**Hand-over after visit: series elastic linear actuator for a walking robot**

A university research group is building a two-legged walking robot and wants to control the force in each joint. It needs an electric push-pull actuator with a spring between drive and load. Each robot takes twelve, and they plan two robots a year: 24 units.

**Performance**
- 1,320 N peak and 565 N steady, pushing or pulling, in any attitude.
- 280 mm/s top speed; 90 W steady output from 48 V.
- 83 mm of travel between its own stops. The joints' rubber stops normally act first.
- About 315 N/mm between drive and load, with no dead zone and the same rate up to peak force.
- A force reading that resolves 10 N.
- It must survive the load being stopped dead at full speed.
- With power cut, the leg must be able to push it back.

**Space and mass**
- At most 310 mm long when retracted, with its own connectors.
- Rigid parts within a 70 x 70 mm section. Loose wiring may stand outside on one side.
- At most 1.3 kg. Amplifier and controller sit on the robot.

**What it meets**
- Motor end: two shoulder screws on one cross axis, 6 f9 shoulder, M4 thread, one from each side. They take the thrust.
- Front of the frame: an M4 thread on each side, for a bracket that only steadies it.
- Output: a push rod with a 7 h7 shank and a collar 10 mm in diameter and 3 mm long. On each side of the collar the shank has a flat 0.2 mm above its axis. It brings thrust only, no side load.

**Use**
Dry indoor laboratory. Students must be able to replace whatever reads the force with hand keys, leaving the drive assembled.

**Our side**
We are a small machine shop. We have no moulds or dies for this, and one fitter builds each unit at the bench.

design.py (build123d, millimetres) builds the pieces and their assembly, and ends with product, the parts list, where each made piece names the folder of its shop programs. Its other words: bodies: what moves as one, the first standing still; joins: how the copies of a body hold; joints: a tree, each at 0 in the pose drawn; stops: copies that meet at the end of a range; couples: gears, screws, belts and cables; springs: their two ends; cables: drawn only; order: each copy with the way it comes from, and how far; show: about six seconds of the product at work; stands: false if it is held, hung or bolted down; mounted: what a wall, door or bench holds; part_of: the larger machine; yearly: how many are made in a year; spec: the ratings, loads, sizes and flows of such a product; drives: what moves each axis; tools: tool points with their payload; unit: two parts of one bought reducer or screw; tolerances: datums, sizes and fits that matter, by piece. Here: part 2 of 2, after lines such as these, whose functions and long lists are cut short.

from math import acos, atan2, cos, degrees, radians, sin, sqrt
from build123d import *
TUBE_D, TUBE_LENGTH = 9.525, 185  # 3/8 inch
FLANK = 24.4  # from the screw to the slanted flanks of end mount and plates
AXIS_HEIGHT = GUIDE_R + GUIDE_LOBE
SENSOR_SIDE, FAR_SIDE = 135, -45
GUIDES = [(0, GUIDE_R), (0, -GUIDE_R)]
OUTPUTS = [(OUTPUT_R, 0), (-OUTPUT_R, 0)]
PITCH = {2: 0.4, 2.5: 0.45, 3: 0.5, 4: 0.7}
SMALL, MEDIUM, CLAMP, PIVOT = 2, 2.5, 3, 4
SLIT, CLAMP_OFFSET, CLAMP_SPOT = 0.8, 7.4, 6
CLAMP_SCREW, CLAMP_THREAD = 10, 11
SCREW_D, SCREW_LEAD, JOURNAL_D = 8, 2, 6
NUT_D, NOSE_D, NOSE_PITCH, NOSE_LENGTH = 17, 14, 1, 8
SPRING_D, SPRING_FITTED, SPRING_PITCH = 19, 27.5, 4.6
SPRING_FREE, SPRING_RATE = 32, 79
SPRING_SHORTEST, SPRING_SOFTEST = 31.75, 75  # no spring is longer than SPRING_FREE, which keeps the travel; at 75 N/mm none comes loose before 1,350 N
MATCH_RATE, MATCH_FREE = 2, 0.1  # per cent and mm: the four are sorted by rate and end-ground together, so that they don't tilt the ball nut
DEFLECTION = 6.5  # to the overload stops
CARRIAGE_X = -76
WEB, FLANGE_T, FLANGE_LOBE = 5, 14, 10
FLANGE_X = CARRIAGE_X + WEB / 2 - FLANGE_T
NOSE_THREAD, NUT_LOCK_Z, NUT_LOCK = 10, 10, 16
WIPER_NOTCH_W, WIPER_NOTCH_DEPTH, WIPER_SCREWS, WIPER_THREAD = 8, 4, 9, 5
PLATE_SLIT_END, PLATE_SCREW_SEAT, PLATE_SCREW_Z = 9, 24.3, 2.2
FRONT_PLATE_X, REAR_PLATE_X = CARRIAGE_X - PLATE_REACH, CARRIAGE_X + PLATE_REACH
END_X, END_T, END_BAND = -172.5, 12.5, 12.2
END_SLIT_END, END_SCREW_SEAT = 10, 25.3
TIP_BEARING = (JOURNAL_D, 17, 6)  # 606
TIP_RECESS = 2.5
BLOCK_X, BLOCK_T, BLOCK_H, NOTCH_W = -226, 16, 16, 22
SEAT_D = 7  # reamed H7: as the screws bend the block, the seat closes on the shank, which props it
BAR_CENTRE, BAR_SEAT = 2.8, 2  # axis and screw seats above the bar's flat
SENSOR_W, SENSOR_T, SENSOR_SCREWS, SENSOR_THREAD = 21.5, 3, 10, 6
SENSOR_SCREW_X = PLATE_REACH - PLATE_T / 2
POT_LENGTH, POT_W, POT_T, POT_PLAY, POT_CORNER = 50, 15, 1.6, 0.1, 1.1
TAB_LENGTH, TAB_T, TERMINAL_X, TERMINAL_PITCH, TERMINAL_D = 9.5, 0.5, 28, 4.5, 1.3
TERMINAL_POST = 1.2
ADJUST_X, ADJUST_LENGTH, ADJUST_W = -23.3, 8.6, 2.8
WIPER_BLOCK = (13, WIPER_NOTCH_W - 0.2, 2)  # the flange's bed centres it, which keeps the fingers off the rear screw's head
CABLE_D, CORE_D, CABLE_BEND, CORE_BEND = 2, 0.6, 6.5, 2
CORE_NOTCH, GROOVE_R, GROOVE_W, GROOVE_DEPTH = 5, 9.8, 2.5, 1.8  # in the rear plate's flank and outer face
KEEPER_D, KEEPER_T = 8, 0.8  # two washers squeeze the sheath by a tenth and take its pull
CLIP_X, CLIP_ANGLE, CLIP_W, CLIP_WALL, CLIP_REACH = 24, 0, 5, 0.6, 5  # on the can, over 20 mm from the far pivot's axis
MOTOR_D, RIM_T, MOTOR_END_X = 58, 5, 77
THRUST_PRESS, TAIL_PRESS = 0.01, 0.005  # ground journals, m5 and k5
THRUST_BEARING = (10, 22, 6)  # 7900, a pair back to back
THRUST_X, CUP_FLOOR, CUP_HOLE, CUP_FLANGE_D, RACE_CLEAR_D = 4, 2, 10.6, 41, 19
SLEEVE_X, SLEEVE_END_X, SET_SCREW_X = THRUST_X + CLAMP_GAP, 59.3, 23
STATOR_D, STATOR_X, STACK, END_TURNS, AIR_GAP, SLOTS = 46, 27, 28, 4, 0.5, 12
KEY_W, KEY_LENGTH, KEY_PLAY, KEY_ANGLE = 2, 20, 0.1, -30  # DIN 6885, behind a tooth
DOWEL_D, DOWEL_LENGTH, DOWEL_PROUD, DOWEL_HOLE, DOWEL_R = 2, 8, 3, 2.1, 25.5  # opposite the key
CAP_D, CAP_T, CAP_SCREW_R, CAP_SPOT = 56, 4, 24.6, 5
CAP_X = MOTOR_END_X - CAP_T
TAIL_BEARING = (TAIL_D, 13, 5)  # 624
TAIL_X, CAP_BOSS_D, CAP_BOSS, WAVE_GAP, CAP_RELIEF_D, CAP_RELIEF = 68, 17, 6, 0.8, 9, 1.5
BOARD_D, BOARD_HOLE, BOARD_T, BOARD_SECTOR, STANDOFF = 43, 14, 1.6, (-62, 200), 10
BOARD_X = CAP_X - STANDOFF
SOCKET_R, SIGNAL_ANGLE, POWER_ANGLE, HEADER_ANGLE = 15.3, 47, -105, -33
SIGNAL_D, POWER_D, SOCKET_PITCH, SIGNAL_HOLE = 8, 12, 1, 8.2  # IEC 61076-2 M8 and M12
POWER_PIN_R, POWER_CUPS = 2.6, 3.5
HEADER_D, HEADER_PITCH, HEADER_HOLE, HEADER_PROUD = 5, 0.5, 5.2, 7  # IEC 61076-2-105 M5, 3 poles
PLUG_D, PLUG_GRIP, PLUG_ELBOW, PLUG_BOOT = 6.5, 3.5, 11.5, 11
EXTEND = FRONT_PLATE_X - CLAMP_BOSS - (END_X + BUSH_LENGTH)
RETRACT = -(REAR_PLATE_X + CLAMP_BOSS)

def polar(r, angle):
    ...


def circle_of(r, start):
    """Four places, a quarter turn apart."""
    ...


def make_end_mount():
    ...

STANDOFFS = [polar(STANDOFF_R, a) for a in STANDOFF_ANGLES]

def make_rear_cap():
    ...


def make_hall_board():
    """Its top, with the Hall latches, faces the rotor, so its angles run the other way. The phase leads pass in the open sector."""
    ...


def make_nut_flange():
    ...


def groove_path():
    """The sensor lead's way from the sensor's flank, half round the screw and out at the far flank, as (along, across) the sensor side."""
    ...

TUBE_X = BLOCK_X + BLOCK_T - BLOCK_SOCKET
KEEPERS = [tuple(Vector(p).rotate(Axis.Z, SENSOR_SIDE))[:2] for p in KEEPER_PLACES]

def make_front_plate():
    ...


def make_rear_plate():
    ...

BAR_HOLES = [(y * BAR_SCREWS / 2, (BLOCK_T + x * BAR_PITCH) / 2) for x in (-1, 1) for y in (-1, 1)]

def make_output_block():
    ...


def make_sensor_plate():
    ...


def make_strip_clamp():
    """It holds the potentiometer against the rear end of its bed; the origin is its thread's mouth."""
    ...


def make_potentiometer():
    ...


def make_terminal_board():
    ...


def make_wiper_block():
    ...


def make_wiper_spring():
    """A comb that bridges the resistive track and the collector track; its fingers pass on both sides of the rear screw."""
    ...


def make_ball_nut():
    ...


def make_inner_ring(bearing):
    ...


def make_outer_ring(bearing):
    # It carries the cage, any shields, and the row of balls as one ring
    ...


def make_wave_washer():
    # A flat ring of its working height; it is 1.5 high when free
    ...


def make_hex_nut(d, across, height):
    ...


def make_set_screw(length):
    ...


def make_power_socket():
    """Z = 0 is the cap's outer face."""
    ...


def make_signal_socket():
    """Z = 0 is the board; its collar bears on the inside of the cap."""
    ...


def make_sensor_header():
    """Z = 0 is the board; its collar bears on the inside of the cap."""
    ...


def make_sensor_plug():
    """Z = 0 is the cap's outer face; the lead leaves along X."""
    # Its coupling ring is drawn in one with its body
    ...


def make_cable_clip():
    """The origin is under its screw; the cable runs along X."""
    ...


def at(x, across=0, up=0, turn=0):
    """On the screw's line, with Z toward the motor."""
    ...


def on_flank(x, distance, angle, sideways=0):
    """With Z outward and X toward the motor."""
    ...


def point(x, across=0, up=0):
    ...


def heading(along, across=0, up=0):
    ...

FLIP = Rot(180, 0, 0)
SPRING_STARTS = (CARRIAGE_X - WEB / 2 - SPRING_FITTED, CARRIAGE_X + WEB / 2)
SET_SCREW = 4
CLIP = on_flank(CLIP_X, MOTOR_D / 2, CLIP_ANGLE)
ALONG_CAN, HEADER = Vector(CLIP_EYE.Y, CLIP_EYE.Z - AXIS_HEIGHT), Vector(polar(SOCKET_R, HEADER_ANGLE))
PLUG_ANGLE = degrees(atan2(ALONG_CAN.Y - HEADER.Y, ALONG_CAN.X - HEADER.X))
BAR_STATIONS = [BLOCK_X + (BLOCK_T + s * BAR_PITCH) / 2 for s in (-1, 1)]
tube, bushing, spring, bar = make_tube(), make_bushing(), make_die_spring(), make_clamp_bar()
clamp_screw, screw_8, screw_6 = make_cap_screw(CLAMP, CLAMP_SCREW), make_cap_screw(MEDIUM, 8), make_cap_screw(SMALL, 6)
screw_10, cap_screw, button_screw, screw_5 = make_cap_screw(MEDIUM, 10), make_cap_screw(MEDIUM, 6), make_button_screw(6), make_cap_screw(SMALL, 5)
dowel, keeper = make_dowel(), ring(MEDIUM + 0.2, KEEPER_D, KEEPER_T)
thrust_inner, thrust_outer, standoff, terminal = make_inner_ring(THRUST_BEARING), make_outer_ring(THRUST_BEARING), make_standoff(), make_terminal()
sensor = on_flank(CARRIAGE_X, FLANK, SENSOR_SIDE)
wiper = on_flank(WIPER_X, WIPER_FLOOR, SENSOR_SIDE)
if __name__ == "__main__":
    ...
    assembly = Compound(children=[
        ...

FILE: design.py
        at(TAIL_X) * make_inner_ring(TAIL_BEARING),  # Tail inner ring-1
        at(TAIL_X + TAIL_BEARING[2]) * make_wave_washer(),  # Wave washer-1
        at(CAP_X) * make_rear_cap(),  # Rear cap-1
        *[at(MOTOR_END_X - MEDIUM, *p) * cap_screw for p in circle_of(CAP_SCREW_R, 0)],  # Cap screw
        *[at(CAP_X, *p) * standoff for p in STANDOFFS],  # Standoff
        at(BOARD_X) * FLIP * make_hall_board(),  # Hall board-1
        *[at(BOARD_X - BOARD_T, *p) * FLIP * button_screw for p in STANDOFFS],  # Board screw
        at(BOARD_X, *polar(SOCKET_R, SIGNAL_ANGLE)) * make_signal_socket(),  # Signal socket-1
        at(MOTOR_END_X, *polar(SOCKET_R, SIGNAL_ANGLE)) * make_hex_nut(SIGNAL_D, 11, 2.5),  # Socket nut-1
        at(MOTOR_END_X, *polar(SOCKET_R, POWER_ANGLE), turn=POWER_ANGLE) * make_power_socket(),  # Power socket-1
        at(BOARD_X, HEADER.X, HEADER.Y, turn=PLUG_ANGLE) * make_sensor_header(),  # Sensor header-1
        at(MOTOR_END_X, HEADER.X, HEADER.Y) * make_hex_nut(HEADER_D, 7, 2),  # Header nut-1
        at(MOTOR_END_X, HEADER.X, HEADER.Y, turn=PLUG_ANGLE) * make_sensor_plug(),  # Sensor plug-1
        CLIP * make_cable_clip(),  # Cable clip-1
        CLIP * Pos(0, 0, 2 * CLIP_WALL) * screw_5,  # Clip screw-1
        *[at(END_X, *p) * tube for p in GUIDES],  # Guide tube
        at(END_X) * make_end_mount(),  # End mount-1
        at(END_X + TIP_RECESS) * make_outer_ring(TIP_BEARING),  # Tip outer ring-1
        at(END_X + TIP_RECESS) * make_inner_ring(TIP_BEARING),  # Tip inner ring-1
        *[at(END_X, *p) * bushing for p in OUTPUTS],  # Bushing
        *[on_flank(END_X + END_T / 2, END_SCREW_SEAT, a, -CLAMP_OFFSET) * clamp_screw for a in (90, 270)],  # Clamp screw
        at(FLANGE_X) * make_nut_flange(),  # Nut flange-1
        at(FLANGE_X + FLANGE_T) * make_ball_nut(),  # Ball nut-1
        on_flank(FLANGE_X + NUT_LOCK_Z, NOSE_D / 2 + NUT_LOCK, FAR_SIDE) * make_set_screw(NUT_LOCK),  # Nut set screw-1
        *[at(FLANGE_X, *p) * bushing for p in GUIDES],  # Bushing
        wiper * make_wiper_block(),  # Wiper block-1
        wiper * Pos(0, 0, WIPER_BLOCK[2]) * make_wiper_spring(),  # Wiper spring-1
        *[wiper * Pos(s * WIPER_SCREWS / 2, 0, WIPER_BLOCK[2]) * screw_6 for s in (-1, 1)],  # Wiper screw
        *[at(x, *p, turn=180) * spring for x in SPRING_STARTS for p in OUTPUTS],  # Die spring
        at(FRONT_PLATE_X) * make_front_plate(),  # Front plate-1
        at(REAR_PLATE_X) * make_rear_plate(),  # Rear plate-1
        *[at(REAR_PLATE_X, *p) * keeper for p in KEEPERS],  # Keeper washer
        *[at(REAR_PLATE_X + KEEPER_T, *p) * button_screw for p in KEEPERS],  # Keeper screw
        *[at(FRONT_PLATE_X, *p) * bushing for p in GUIDES],  # Bushing
        *[at(REAR_PLATE_X, *p) * FLIP * bushing for p in GUIDES],  # Bushing
        *[on_flank(x, PLATE_SCREW_SEAT, a, -CLAMP_OFFSET) * clamp_screw for x in (FRONT_PLATE_X + PLATE_SCREW_Z, REAR_PLATE_X - PLATE_SCREW_Z) for a in (0, 180)],  # Clamp screw
        *[at(TUBE_X, *p) * tube for p in OUTPUTS],  # Output tube
        at(BLOCK_X) * make_output_block(),  # Output block-1
        *[Pos(x, 0, AXIS_HEIGHT + BAR_CENTRE) * Rot(0, 0, 90) * bar for x in BAR_STATIONS],  # Clamp bar
        *[Pos(BLOCK_X + z, y, AXIS_HEIGHT + BAR_SEAT) * screw_10 for y, z in BAR_HOLES],  # Bar screw
        sensor * make_sensor_plate(),  # Sensor plate-1
        sensor * make_potentiometer(),  # Potentiometer-1
        sensor * Pos(0, 0, POT_T) * make_terminal_board(),  # Terminal board-1
        *[sensor * Pos(TERMINAL_X, k * TERMINAL_PITCH) * terminal for k in (-1, 0, 1)],  # Terminal
        sensor * Pos(ADJUST_X, SENSOR_SCREWS / 2, POT_T) * make_strip_clamp(),  # Strip clamp-1
        sensor * Pos(ADJUST_X, SENSOR_SCREWS / 2, SENSOR_T) * screw_5,  # Strip screw-1
        *[sensor * Pos(x * SENSOR_SCREW_X, y * SENSOR_SCREWS / 2, SENSOR_T) * screw_8 for x in (-1, 1) for y in (-1, 1)],  # Sensor screw
    ])


# ---------------------------------------------------------------- product
def copies(name, *numbers):
    return [f"{name}-{n}" for n in numbers]


def made(folder, material="aluminium 6061-T6", finish="aluminium"):
    return {"folder": folder, "material": material, "finish": finish}


def bought(name, material, finish, grams, **more):
    return {"bought": name, "material": material, "finish": finish, "grams": grams, **more}


def stainless(name):
    return {"bought": name, "finish": "stainless steel"}


def thread(male, d, pitch, start, end):
    return {"male": male, "d": d, "pitch": pitch, "from": [0, 0, start], "to": [0, 0, end]}


MOTOR = "frameless brushless motor kit 46 x 28, 48 V, 0.05 Nm/A, 0.2 Nm rated, 0.6 Nm peak, 9000 rpm"
BALL_SCREW = "ball screw 8 x 2 with nut M14x1 preloaded by oversize balls, hexagonal thrust shoulder and machined ends"
THRUST = "angular contact ball bearing 7900, 10 x 22 x 6, 25 degrees, ground for pairing"
TIP = "ball bearing 606-2Z, 6 x 17 x 6, clearance C3"
TAIL = "ball bearing 624-2Z, 4 x 13 x 5"
POT = "conductive-plastic strip potentiometer 1 k, 25 mm travel, 5 V"
WIPER = "four-finger potentiometer wiper with precious-metal tips, on its carrier"
CARBON = f"roll-wrapped carbon fibre tube 3/8 x 1/4 inch, ground, {TUBE_LENGTH} long"
NUT_SIDE = ["Nut flange-1", "Ball nut-1", "Nut set screw-1", *copies("Bushing", 3, 4), "Wiper block-1", "Wiper spring-1", *copies("Wiper screw", 1, 2)]


def sensor_point(x, distance, sideways=0):
    return [round(v, 3) for v in on_flank(x, distance, SENSOR_SIDE, sideways).position]


def sensor_heading(along, outward=0, sideways=0):
    return heading(along, *tuple(Vector(outward, -sideways).rotate(Axis.Z, SENSOR_SIDE))[:2])


GROOVE_X = REAR_PLATE_X - GROOVE_DEPTH + CABLE_D / 2
TO_SENSOR, TO_FAR = heading(0, *polar(1, SENSOR_SIDE)), heading(0, *polar(1, FAR_SIDE))
SHEATH_START, LOOP_OUT, LOOP_BEND = 20.5, 59, 10
LEAD_D, LEAD_R, LEAD_STEP, LEAD_START, LEAD_TURN = 1.3, 20, 1.8, -155, -88


def pot_core(k):
    """One core: from its terminal's post, through the rear plate's notch, and down into the sheath."""
    x, r, edge = CARRIAGE_X + TERMINAL_X, FLANK - TERMINAL_POST / 2, TERMINAL_D / 2
    if k:
        start = [(sensor_point(x, r, k * (TERMINAL_PITCH - edge)), sensor_heading(0, 0, -k)),
                 (sensor_point(x + CORE_BEND, r, k * (TERMINAL_PITCH - edge - CORE_BEND)), heading(1))]
    else:
        start = [(sensor_point(x + edge, r), heading(1))]
    way = [*start, (sensor_point(GROOVE_X - CORE_BEND, r, k * CORE_D), sensor_heading(1, 0, -k / 4)),
           (sensor_point(GROOVE_X, r - CORE_BEND, k * CORE_D / 2), TO_FAR), (sensor_point(GROOVE_X, SHEATH_START, k * CORE_D / 2), TO_FAR)]
    return {"d": CORE_D, "finish": ("black", "white", "red")[k + 1] + " plastic", "through": [["carriage", *p] for p in way]}


def sensor_cable():
    groove, eye = groove_path().order_edges(), ALONG_CAN.rotate(Axis.Z, -FAR_SIDE)
    laid = [(edge @ s, edge % s) for edge in groove[1:] for s in (0, 0.5)] + [(groove[-1] @ 1, groove[-1] % 1)]
    clip_x, elbow_x, boot = CLIP_X - CLIP_W / 2, MOTOR_END_X + PLUG_ELBOW, Vector(polar(1, PLUG_ANGLE))
    turned_in, end = ALONG_CAN - boot * CABLE_BEND, HEADER + boot * PLUG_BOOT
    return {"d": CABLE_D, "finish": "grey rubber", "through": [
        ["carriage", sensor_point(GROOVE_X, SHEATH_START), TO_FAR],
        *[["carriage", point(GROOVE_X, p.X, p.Y), heading(0, way.X, way.Y)] for p, way in laid],
        # The free loop stands out from the far flank and comes down beside the pivot: 133 mm of cable for a span of 110 at full stroke
        ["carriage", sensor_point(GROOVE_X - LOOP_BEND, LOOP_BEND - LOOP_OUT, 0.7 * eye.Y), sensor_heading(0, -1, 0.6)],
        ["frame", sensor_point(clip_x - 2 * LOOP_BEND, -LOOP_OUT, eye.Y), heading(1)],
        ["frame", sensor_point(clip_x - LOOP_BEND, LOOP_BEND - LOOP_OUT, eye.Y), TO_SENSOR],
        ["frame", sensor_point(clip_x - LOOP_BEND, -eye.X - LOOP_BEND, eye.Y), TO_SENSOR],
        *[["frame", point(x, ALONG_CAN.X, ALONG_CAN.Y), heading(1)] for x in (clip_x, clip_x + CLIP_W, elbow_x - CABLE_BEND)],
        *[["frame", point(elbow_x, p.X, p.Y), heading(0, -boot.X, -boot.Y)] for p in (turned_in, end)]]}


def phase_lead(k):
    """From the winding to a solder cup of the power socket, in a bight that lets the cap come 30 mm away."""
    cup = Vector(polar(SOCKET_R, POWER_ANGLE)) + Vector(polar(POWER_PIN_R, POWER_ANGLE + 90 * k))
    first, last = STATOR_X + STACK + END_TURNS, CAP_X - POWER_CUPS
    r, bend = LEAD_R - k * LEAD_STEP, (last - first - LEAD_D / 2) / 2
    way = [["frame", point(first, *polar(r, LEAD_START)), heading(0.1, *polar(1, LEAD_START + 90))]]
    lean = (cup.length - r) / (2 * bend)
    for swing in range(0, 181, 45):
        rise, run = polar(bend, swing)
        place, sideways = [Vector(v).rotate(Axis.Z, LEAD_TURN) for v in ((r + lean * (bend - rise), run), (run * lean, rise))]
        way.append(["frame", point(last - bend - rise, place.X, place.Y), heading(round(run, 4), sideways.X, sideways.Y)])
    way.append(["frame", point(last, cup.X, cup.Y), heading(0, *polar(1, degrees(atan2(cup.Y, cup.X)) - 90))])
    return {"d": LEAD_D, "finish": ("red", "white", "black")[k] + " plastic", "through": way}


product = {
    "name": "Series elastic linear actuator",
    "yearly": 24,
    "part_of": "walking biped",
    "stands": False,
    "mounted": ["Motor mount-1"],
    "pieces": {
        "Motor mount": made("motor_mount"),
        "End mount": made("end_mount"),
        "Nut flange": made("nut_flange"),
        "Front plate": made("front_plate"),
        "Rear plate": made("rear_plate"),
        "Output block": made("output_block"),
        "Motor can": made("motor_can"),
        "Rear cap": made("rear_cap"),
        "Clamp ring": made("clamp_ring", "aluminium 7075-T6"),
        "Strip clamp": made("strip_clamp"),
        "Bearing cup": made("bearing_cup", "steel C45", "#55524f phosphated steel"),
        "Bearing collar": made("bearing_collar", "stainless steel 303", "stainless steel"),
        "Rotor sleeve": made("rotor_sleeve", "stainless steel 303", "stainless steel"),
        "Clamp bar": made("clamp_bar", "stainless steel 303", "stainless steel"),
        "Bushing": made("bushing", "acetal (POM)", "#dccb98 plastic"),
        "Sensor plate": made("sensor_plate", finish="#66696e anodised aluminium"),
        "Hall board": made("hall_board", "FR4", "green plastic"),
        "Stator": bought(MOTOR, "electrical steel", "dark grey paint", 143),
        "Stator winding": bought(MOTOR, "copper", "copper", 70),
        "Rotor": bought(MOTOR, "steel", "nickel", 106),
        "Stator key": bought(f"parallel key DIN 6885 A {KEY_W}x{KEY_W}x{KEY_LENGTH}", "steel", "steel", 0.6),
        "Dowel": {"bought": f"ISO2338 {DOWEL_D}x{DOWEL_LENGTH}"},
        "Ball screw": bought(BALL_SCREW, "hardened steel", "#85817c steel", 78, threads=[thread(True, JOURNAL_D, 1, SLEEVE_END_X - 2, TAIL_X)]),
        "Ball nut": bought(BALL_SCREW, "hardened steel", "steel", 33, threads=[thread(True, NOSE_D, NOSE_PITCH, 0, -NOSE_LENGTH)]),
        "Rotor nut": {"bought": "ISO7040 M6"},
        "Set screw": {"bought": f"ISO4026 M3x{SET_SCREW}"},
        "Nut set screw": {"bought": f"ISO4026 M3x{NUT_LOCK}"},
        "Thrust outer ring": bought(THRUST, "bearing steel", "steel", 6),
        "Thrust inner ring": bought(THRUST, "bearing steel", "steel", 3),
        "Tip outer ring": bought(TIP, "bearing steel", "stainless steel", 4.5),
        "Tip inner ring": bought(TIP, "bearing steel", "blackened steel", 1.5),
        "Tail outer ring": bought(TAIL, "bearing steel", "steel", 2.4),
        "Tail inner ring": bought(TAIL, "bearing steel", "steel", 0.8),
        "Wave washer": bought("wave spring washer for a 13 mm bearing, 1.5 free height, 20 N", "spring steel", "blackened steel", 0.1),
        "Die spring": bought(f"die spring 19 x 9.5, ground to {SPRING_SHORTEST} to {SPRING_FREE} free length, {SPRING_RATE} N/mm and none under {SPRING_SOFTEST}, "
                             f"set of four matched within {MATCH_RATE}% and {MATCH_FREE} mm",
                             "spring steel", "#9c0610 paint", 22),
        "Guide tube": bought(CARBON, "carbon fibre", "#141414 plastic", 11.4),
        "Output tube": bought(CARBON, "carbon fibre", "#141414 plastic", 11.4),
        "Potentiometer": bought(POT, "FR4", "#6e7248 plastic", 2.1),
        "Terminal board": bought(POT, "FR4", "#90900a plastic", 0.1),
        "Terminal": {"bought": POT, "material": "brass", "finish": "blackened steel"},
        "Wiper block": bought(WIPER, "PBT", "black plastic", 0.3),
        "Wiper spring": bought(WIPER, "phosphor bronze", "brass", 0.05, flexible=True),
        "Power socket": bought("M12 T-coded panel socket, 4 poles, 63 V 12 A", "brass", "nickel", 11, threads=[thread(True, POWER_D, SOCKET_PITCH, 0, -CAP_T)]),
        "Signal socket": bought("M8 A-coded board socket, 8 poles, 30 V 1.5 A", "brass", "nickel", 5,
                                threads=[thread(True, SIGNAL_D, SOCKET_PITCH, STANDOFF, STANDOFF + CAP_T + 11)]),
        "Socket nut": bought("panel nut M8x1", "brass", "nickel", 1, threads=[thread(False, SIGNAL_D, SOCKET_PITCH, 0, 2.5)]),
        "Sensor header": bought("M5 board socket, 3 poles, 60 V 1 A", "brass", "nickel", 1.8,
                                threads=[thread(True, HEADER_D, HEADER_PITCH, STANDOFF, STANDOFF + CAP_T + HEADER_PROUD)]),
        "Header nut": bought("panel nut M5x0.5", "brass", "nickel", 0.4, threads=[thread(False, HEADER_D, HEADER_PITCH, 0, 2)]),
        "Sensor plug": bought("M5 angled plug, 3 poles, 60 V 1 A, moulded on a shielded flexing lead", "TPU", "black plastic", 1.5,
                              threads=[thread(False, HEADER_D, HEADER_PITCH, HEADER_PROUD - PLUG_GRIP, HEADER_PROUD)]),
        "Standoff": bought(f"hexagon standoff M2.5x{STANDOFF}, male and female", "brass", "brass", 1.1, threads=[
            thread(True, MEDIUM, PITCH[MEDIUM], 0, CAP_T), thread(False, MEDIUM, PITCH[MEDIUM], -STANDOFF, 6 - STANDOFF)]),
        "Keeper washer": bought(f"large washer ISO 7093 M2.5, {KEEPER_D} x {KEEPER_T}", "stainless steel", "stainless steel", 0.3),
        "Cable clip": bought("nylon P-clip for 2 mm cable", "PA6", "black plastic", 0.1),
        "Clamp screw": stainless(f"ISO4762 M3x{CLAMP_SCREW}"),
        "Cup screw": stainless("ISO4762 M2.5x10"),
        "Motor screw": stainless("ISO4762 M2.5x8"),
        "Sensor screw": stainless("ISO4762 M2.5x8"),
        "Bar screw": stainless("ISO4762 M2.5x10"),
        "Cap screw": stainless("ISO4762 M2.5x6"),
        "Board screw": stainless("ISO7380 M2.5x6"),
        "Keeper screw": stainless("ISO7380 M2.5x6"),
        "Wiper screw": stainless("ISO4762 M2x6"),
        "Strip screw": stainless("ISO4762 M2x5"),
        "Clip screw": stainless("ISO4762 M2x5"),
    },
    "bodies": {
        "frame": [],
        "rotor": ["Ball screw-1", "Rotor-1", "Rotor sleeve-1", "Bearing collar-1", "Rotor nut-1", "Set screw-1",
                  *copies("Thrust inner ring", 1, 2), "Tail inner ring-1", "Tip inner ring-1"],
        "nut": NUT_SIDE,
        "carriage": ["Front plate-1", "Rear plate-1", *copies("Bushing", 5, 6, 7, 8), *copies("Clamp screw", 3, 4, 5, 6),
                     *copies("Output tube", 1, 2), "Output block-1", *copies("Clamp bar", 1, 2), *copies("Bar screw", 1, 2, 3, 4),
                     "Sensor plate-1", "Potentiometer-1", "Terminal board-1", *copies("Terminal", 1, 2, 3), "Strip clamp-1", "Strip screw-1",
                     *copies("Sensor screw", 1, 2, 3, 4), *copies("Keeper washer", 1, 2), *copies("Keeper screw", 1, 2), *copies("Die spring", 1, 2, 3, 4)],
    },
    "joins": [
        *[[f"Guide tube-{n}", "Motor mount-1", "glue"] for n in (1, 2)],
        *[[f"Guide tube-{n}", "End mount-1", "clamp"] for n in (1, 2)],
        *[[f"Output tube-{n}", "Output block-1", "glue"] for n in (1, 2)],
        *[[f"Output tube-{n}", plate, "clamp"] for n in (1, 2) for plate in ("Front plate-1", "Rear plate-1")],
        *[[f"Bushing-{2 * k + n}", holder, join] for k, holder in enumerate(("End mount-1", "Nut flange-1", "Front plate-1", "Rear plate-1"))
          for n in (1, 2) for join in ("press", "snap")],
        *[[f"Thrust inner ring-{n}", "Rotor sleeve-1", "press"] for n in (1, 2)],
        ["Tail inner ring-1", "Ball screw-1", "press"],
        ["Tip outer ring-1", "End mount-1", "press"],  # with anaerobic retaining compound on the outer ring only
        ["Rotor-1", "Rotor sleeve-1", "glue"],
        ["Stator-1", "Motor can-1", "glue"],
        ["Stator key-1", "Motor can-1", "glue"],
        *[[f"Dowel-{n}", "Motor can-1", "press"] for n in (1, 2)],  # m6 in H7, with the same compound, as the cap's hole is open
        ["Potentiometer-1", "Sensor plate-1", "glue"],
        # The potentiometer is sold with its terminal board laminated on and its terminals set
        ["Terminal board-1", "Potentiometer-1", "glue"],
        *[[f"Terminal-{n}", "Potentiometer-1", "solder"] for n in (1, 2, 3)],
        ["Signal socket-1", "Hall board-1", "solder"],
        ["Sensor header-1", "Hall board-1", "solder"],
    ],
    "joints": [
        {"name": "stroke", "type": "slide", "on": "frame", "moves": "nut", "at": point(CARRIAGE_X), "axis": [-1, 0, 0], "range": [-RETRACT, EXTEND]},
        {"name": "rotor", "type": "hinge", "on": "frame", "moves": "rotor", "at": point(THRUST_X), "axis": [1, 0, 0]},
        {"name": "spring", "type": "slide", "on": "nut", "moves": "carriage", "at": point(CARRIAGE_X), "axis": [-1, 0, 0], "range": [-DEFLECTION, DEFLECTION]},
    ],
    # The host's rubber stops and joint potentiometers keep the carriage off the stroke's ends; the die springs cushion an overrun
    "stops": [
        {"joint": "stroke", "at": EXTEND, "between": ["Front plate-1", "End mount-1"]},
        {"joint": "stroke", "at": -RETRACT, "between": ["Rear plate-1", "Motor mount-1"]},
        {"joint": "spring", "at": DEFLECTION, "between": ["Rear plate-1", "Ball nut-1"]},
        {"joint": "spring", "at": -DEFLECTION, "between": ["Front plate-1", "Nut flange-1"]},
    ],
    "couples": [{"follows": "rotor", "drive": "stroke", "ratio": 360 / SCREW_LEAD, "between": ["Ball screw-1", "Ball nut-1"], "unit": True}],
    # 0.2 Nm steady and 0.47 Nm peak on a 2 mm lead at 90%; 8,400 rpm on 48 V
    "drives": [{"joint": "stroke", "by": ["Stator-1", "Rotor-1"], "rated": 565, "peak": 1320, "speed": 280, "brake": False}],
    "tools": [{"on": "Output block-1", "at": point(BLOCK_X), "payload_kg": 57.6}],
    "springs": [{"copy": f"Die spring-{2 * k + n + 1}", "from": [ends[0], point(x, *p)], "to": [ends[1], point(x + SPRING_FITTED, *p)]}
                for k, (x, ends) in enumerate(zip(SPRING_STARTS, (("carriage", "nut"), ("nut", "carriage")))) for n, p in enumerate(OUTPUTS)],
    # Supply, all from the host, which has the fuses and whose stop button cuts the amplifier's 48 V; there is no brake.
    #   48 V, 4 A steady and 9.4 A peak: amplifier - power socket (12 A, one pole spare, screen on its shell) - three 20 AWG ETFE leads - stator winding.
    #   5 V, 30 mA: control board - signal socket - Hall board: three Hall latches, whose outputs return to the amplifier.
    #   5 V, 5 mA: Hall board - sensor header - sensor plug - shielded three-core lead - potentiometer; its wiper returns to the force loop.
    #     A true reading lies between 1.2 and 3.8 V. A lifted wiper or any broken core takes it to a rail, on which the host stops the amplifier.
    "cables": [*[phase_lead(k) for k in range(3)], sensor_cable(), *[pot_core(k) for k in (-1, 0, 1)]],
    "order": [
        {"put": ["Motor mount-1"]},
        {"put": ["Bearing cup-1"], "from": [1, 0, 0], "travel": 30},
        {"put": ["Bearing collar-1"], "from": [1, 0, 0], "travel": 30},
        {"group": "spindle", "steps": [
            {"put": ["Rotor sleeve-1"]},
            {"put": ["Thrust outer ring-2", "Thrust inner ring-2"], "from": [-1, 0, 0], "travel": 20},
            {"put": ["Thrust outer ring-1", "Thrust inner ring-1"], "from": [-1, 0, 0], "travel": 15}]},
        {"put": ["@spindle"], "from": [1, 0, 0], "travel": 25},
        {"put": ["Clamp ring-1"], "from": [1, 0, 0], "travel": 50},
        {"put": copies("Cup screw", 1, 2, 3, 4), "from": [1, 0, 0], "travel": 55},
        # The carriage is stacked with its springs free and its front plate unclamped
        {"group": "carriage", "steps": [
            {"put": ["Nut flange-1"]},
            {"put": copies("Bushing", 3, 4), "from": [-1, 0, 0], "travel": 30},
            {"put": ["Wiper block-1", "Wiper spring-1"], "from": TO_SENSOR, "travel": 20},
            {"put": copies("Wiper screw", 1, 2), "from": TO_SENSOR, "travel": 20},
            {"put": ["Ball screw-1", "Ball nut-1"], "from": [1, 0, 0], "travel": 110},
            {"put": ["Nut set screw-1"], "from": TO_FAR, "travel": 25},
            {"put": copies("Output tube", 1, 2), "from": [-1, 0, 0], "travel": 140},
            {"put": copies("Die spring", 1, 2), "from": [-1, 0, 0], "travel": 150},
            {"put": copies("Die spring", 3, 4), "from": [1, 0, 0], "travel": 155},
            {"group": "front plate", "steps": [
                {"put": ["Front plate-1"]},
                {"put": copies("Bushing", 5, 6), "from": [-1, 0, 0], "travel": 20}]},
            {"put": ["@front plate"], "from": [-1, 0, 0], "travel": 125},
            {"group": "rear plate", "steps": [
                {"put": ["Rear plate-1"]},
                {"put": copies("Bushing", 7, 8), "from": [1, 0, 0], "travel": 20}]},
            {"put": ["@rear plate"], "from": [1, 0, 0], "travel": 130},
            {"put": ["Clamp screw-5"], "from": [0, 1, 0], "travel": 20},
            {"put": ["Clamp screw-6"], "from": [0, -1, 0], "travel": 20},
            # The lead is soldered to the terminals on the bench; it drops into notch and groove as the plate goes on
            {"group": "sensor", "steps": [
                {"put": ["Sensor plate-1"]},
                {"put": ["Potentiometer-1", "Terminal board-1", *copies("Terminal", 1, 2, 3)], "from": TO_FAR, "travel": 10},
                {"put": ["Strip clamp-1"], "from": TO_FAR, "travel": 10},
                {"put": ["Strip screw-1"], "from": TO_SENSOR, "travel": 10}]},
            {"put": ["@sensor"], "from": TO_SENSOR, "travel": 25},
            {"put": copies("Sensor screw", 3, 4), "from": TO_SENSOR, "travel": 20},
            {"put": copies("Keeper washer", 1, 2), "from": [1, 0, 0], "travel": 10},
            {"put": copies("Keeper screw", 1, 2), "from": [1, 0, 0], "travel": 10}]},
        {"put": ["@carriage"], "from": [-1, 0, 0], "travel": 85},
        # With the hexagon held, the rotor nut draws the screw's shoulder home against collar, inner rings and sleeve
        {"put": ["Rotor nut-1"], "from": [1, 0, 0], "travel": 20},
        {"put": ["Set screw-1"], "from": [0, 0, 1], "travel": 30},
        # The guides go through the carriage into their sockets; the epoxy cures with the carriage retracted and the end mount clamped
        {"put": copies("Guide tube", 1, 2), "from": [-1, 0, 0], "travel": 130},
        {"group": "end mount", "steps": [
            {"put": ["End mount-1"]},
            {"put": copies("Bushing", 1, 2), "from": [-1, 0, 0], "travel": 15},
            {"put": ["Tip outer ring-1", "Tip inner ring-1"], "from": [-1, 0, 0], "travel": 15}]},
        {"put": ["@end mount"], "from": [-1, 0, 0], "travel": 70},
        {"put": ["Clamp screw-1"], "from": [0, 0, 1], "travel": 20},
        {"put": ["Clamp screw-2"], "from": [0, 0, -1], "travel": 20},
        # The ball screw sets the preload, motor end down. Once the rear plate meets the mount, a driver on the rotor nut gives 4.5 turns
        # more (0.5 Nm) and holds: the rear springs are 9 mm short, and the front plate rests on its free ones and is clamped there.
        # Let back, the four share the 9 mm. In service the same turns unload the front plate before its clamps are slackened.
        {"put": ["Clamp screw-3"], "from": [0, 1, 0], "travel": 20},
        {"put": ["Clamp screw-4"], "from": [0, -1, 0], "travel": 20},
        {"put": copies("Sensor screw", 1, 2), "from": TO_SENSOR, "travel": 20},
        {"group": "stator", "steps": [
            {"put": ["Motor can-1"]},
            {"put": ["Dowel-1"], "from": [-1, 0, 0], "travel": 10},
            {"put": ["Dowel-2"], "from": [1, 0, 0], "travel": 15},
            {"put": ["Stator key-1"], "from": [-1, 0, 0], "travel": 35},
            {"put": ["Stator-1", "Stator winding-1"], "from": [-1, 0, 0], "travel": 45}]},
        {"put": ["@stator"], "from": [1, 0, 0], "travel": 60},
        {"put": copies("Motor screw", 1, 2, 3, 4), "from": [-1, 0, 0], "travel": 30},
        # The magnets go in after the stator, over the rotor nut; the sleeve guides them from 4 mm before the stack
        {"put": ["Rotor-1"], "from": [1, 0, 0], "travel": 55},
        {"put": ["Tail outer ring-1", "Tail inner ring-1"], "from": [1, 0, 0], "travel": 15},
        {"group": "cap", "steps": [
            {"put": ["Rear cap-1"]},
            {"put": ["Power socket-1"], "from": [1, 0, 0], "travel": 15},
            {"put": copies("Standoff", 1, 2, 3), "from": [-1, 0, 0], "travel": 15},
            {"group": "board", "steps": [
                {"put": ["Hall board-1"]},
                {"put": ["Signal socket-1", "Sensor header-1"], "from": [1, 0, 0], "travel": 10}]},
            {"put": ["@board"], "from": [-1, 0, 0], "travel": 30},
            {"put": copies("Board screw", 1, 2, 3), "from": [-1, 0, 0], "travel": 10},
            {"put": ["Socket nut-1", "Header nut-1"], "from": [1, 0, 0], "travel": 15},
            {"put": ["Wave washer-1"], "from": [-1, 0, 0], "travel": 20}]},
        # The phase leads are soldered to their cups before the cap closes
        {"put": ["@cap"], "from": [1, 0, 0], "travel": 25},
        {"put": copies("Cap screw", 1, 2, 3, 4), "from": [1, 0, 0], "travel": 25},
        {"put": ["Output block-1"], "from": [-1, 0, 0], "travel": 20},
        {"put": copies("Clamp bar", 1, 2), "from": [0, 0, 1], "travel": 20},
        {"put": copies("Bar screw", 1, 2, 3, 4), "from": [0, 0, 1], "travel": 20},
        {"put": ["Sensor plug-1"], "from": [1, 0, 0], "travel": 15},
        {"put": ["Cable clip-1"], "from": heading(0, *polar(1, CLIP_ANGLE)), "travel": 15},
        {"put": ["Clip screw-1"], "from": heading(0, *polar(1, CLIP_ANGLE)), "travel": 15},
    ],
    "show": [
        {"move": {"stroke": EXTEND - 2}, "seconds": 1.2},
        {"move": {"spring": -4.2}, "seconds": 0.6},
        {"move": {"spring": 0}, "seconds": 0.5},
        {"move": {"stroke": 2 - RETRACT}, "seconds": 1.8},
        {"move": {"spring": 4.2}, "seconds": 0.6},
        {"move": {"spring": 0}, "seconds": 0.5},
        {"move": {"stroke": 0}, "seconds": 1},
    ],
    "tolerances": {
        "Rotor sleeve": {"features": [{"at": [(THRUST_BEARING[0] + THRUST_PRESS) / 2, 0, THRUST_BEARING[2]], "size": [-0.004, 0.002]}]},  # 10 m5
        "Bearing cup": {"features": [{"at": [0, 0, THRUST_X + THRUST_BEARING[2]], "size": "H7"}]},
        "End mount": {"features": [{"at": [0, 0, TIP_RECESS + TIP_BEARING[2] / 2], "size": "H6"}]},
        "Output block": {"features": [{"at": [0, -SEAT_D / 2, z], "size": "H7"} for z in (BLOCK_T / 4, 3 * BLOCK_T / 4)]},
    },
    "spec": {
        "grams": 1150,
        "size": [318, 63, 61],
        "mates": [["Motor mount-1", "M4"], ["End mount-1", "M4"]],
        "volts": 48,
        "watts": 90,
        "loads": [{"on": "Output block-1", "newtons": 1320, "way": [1, 0, 0], "at": point(BLOCK_X)},
                  {"on": "Output block-1", "newtons": 1320, "way": [-1, 0, 0], "at": point(BLOCK_X)}],
    },
}
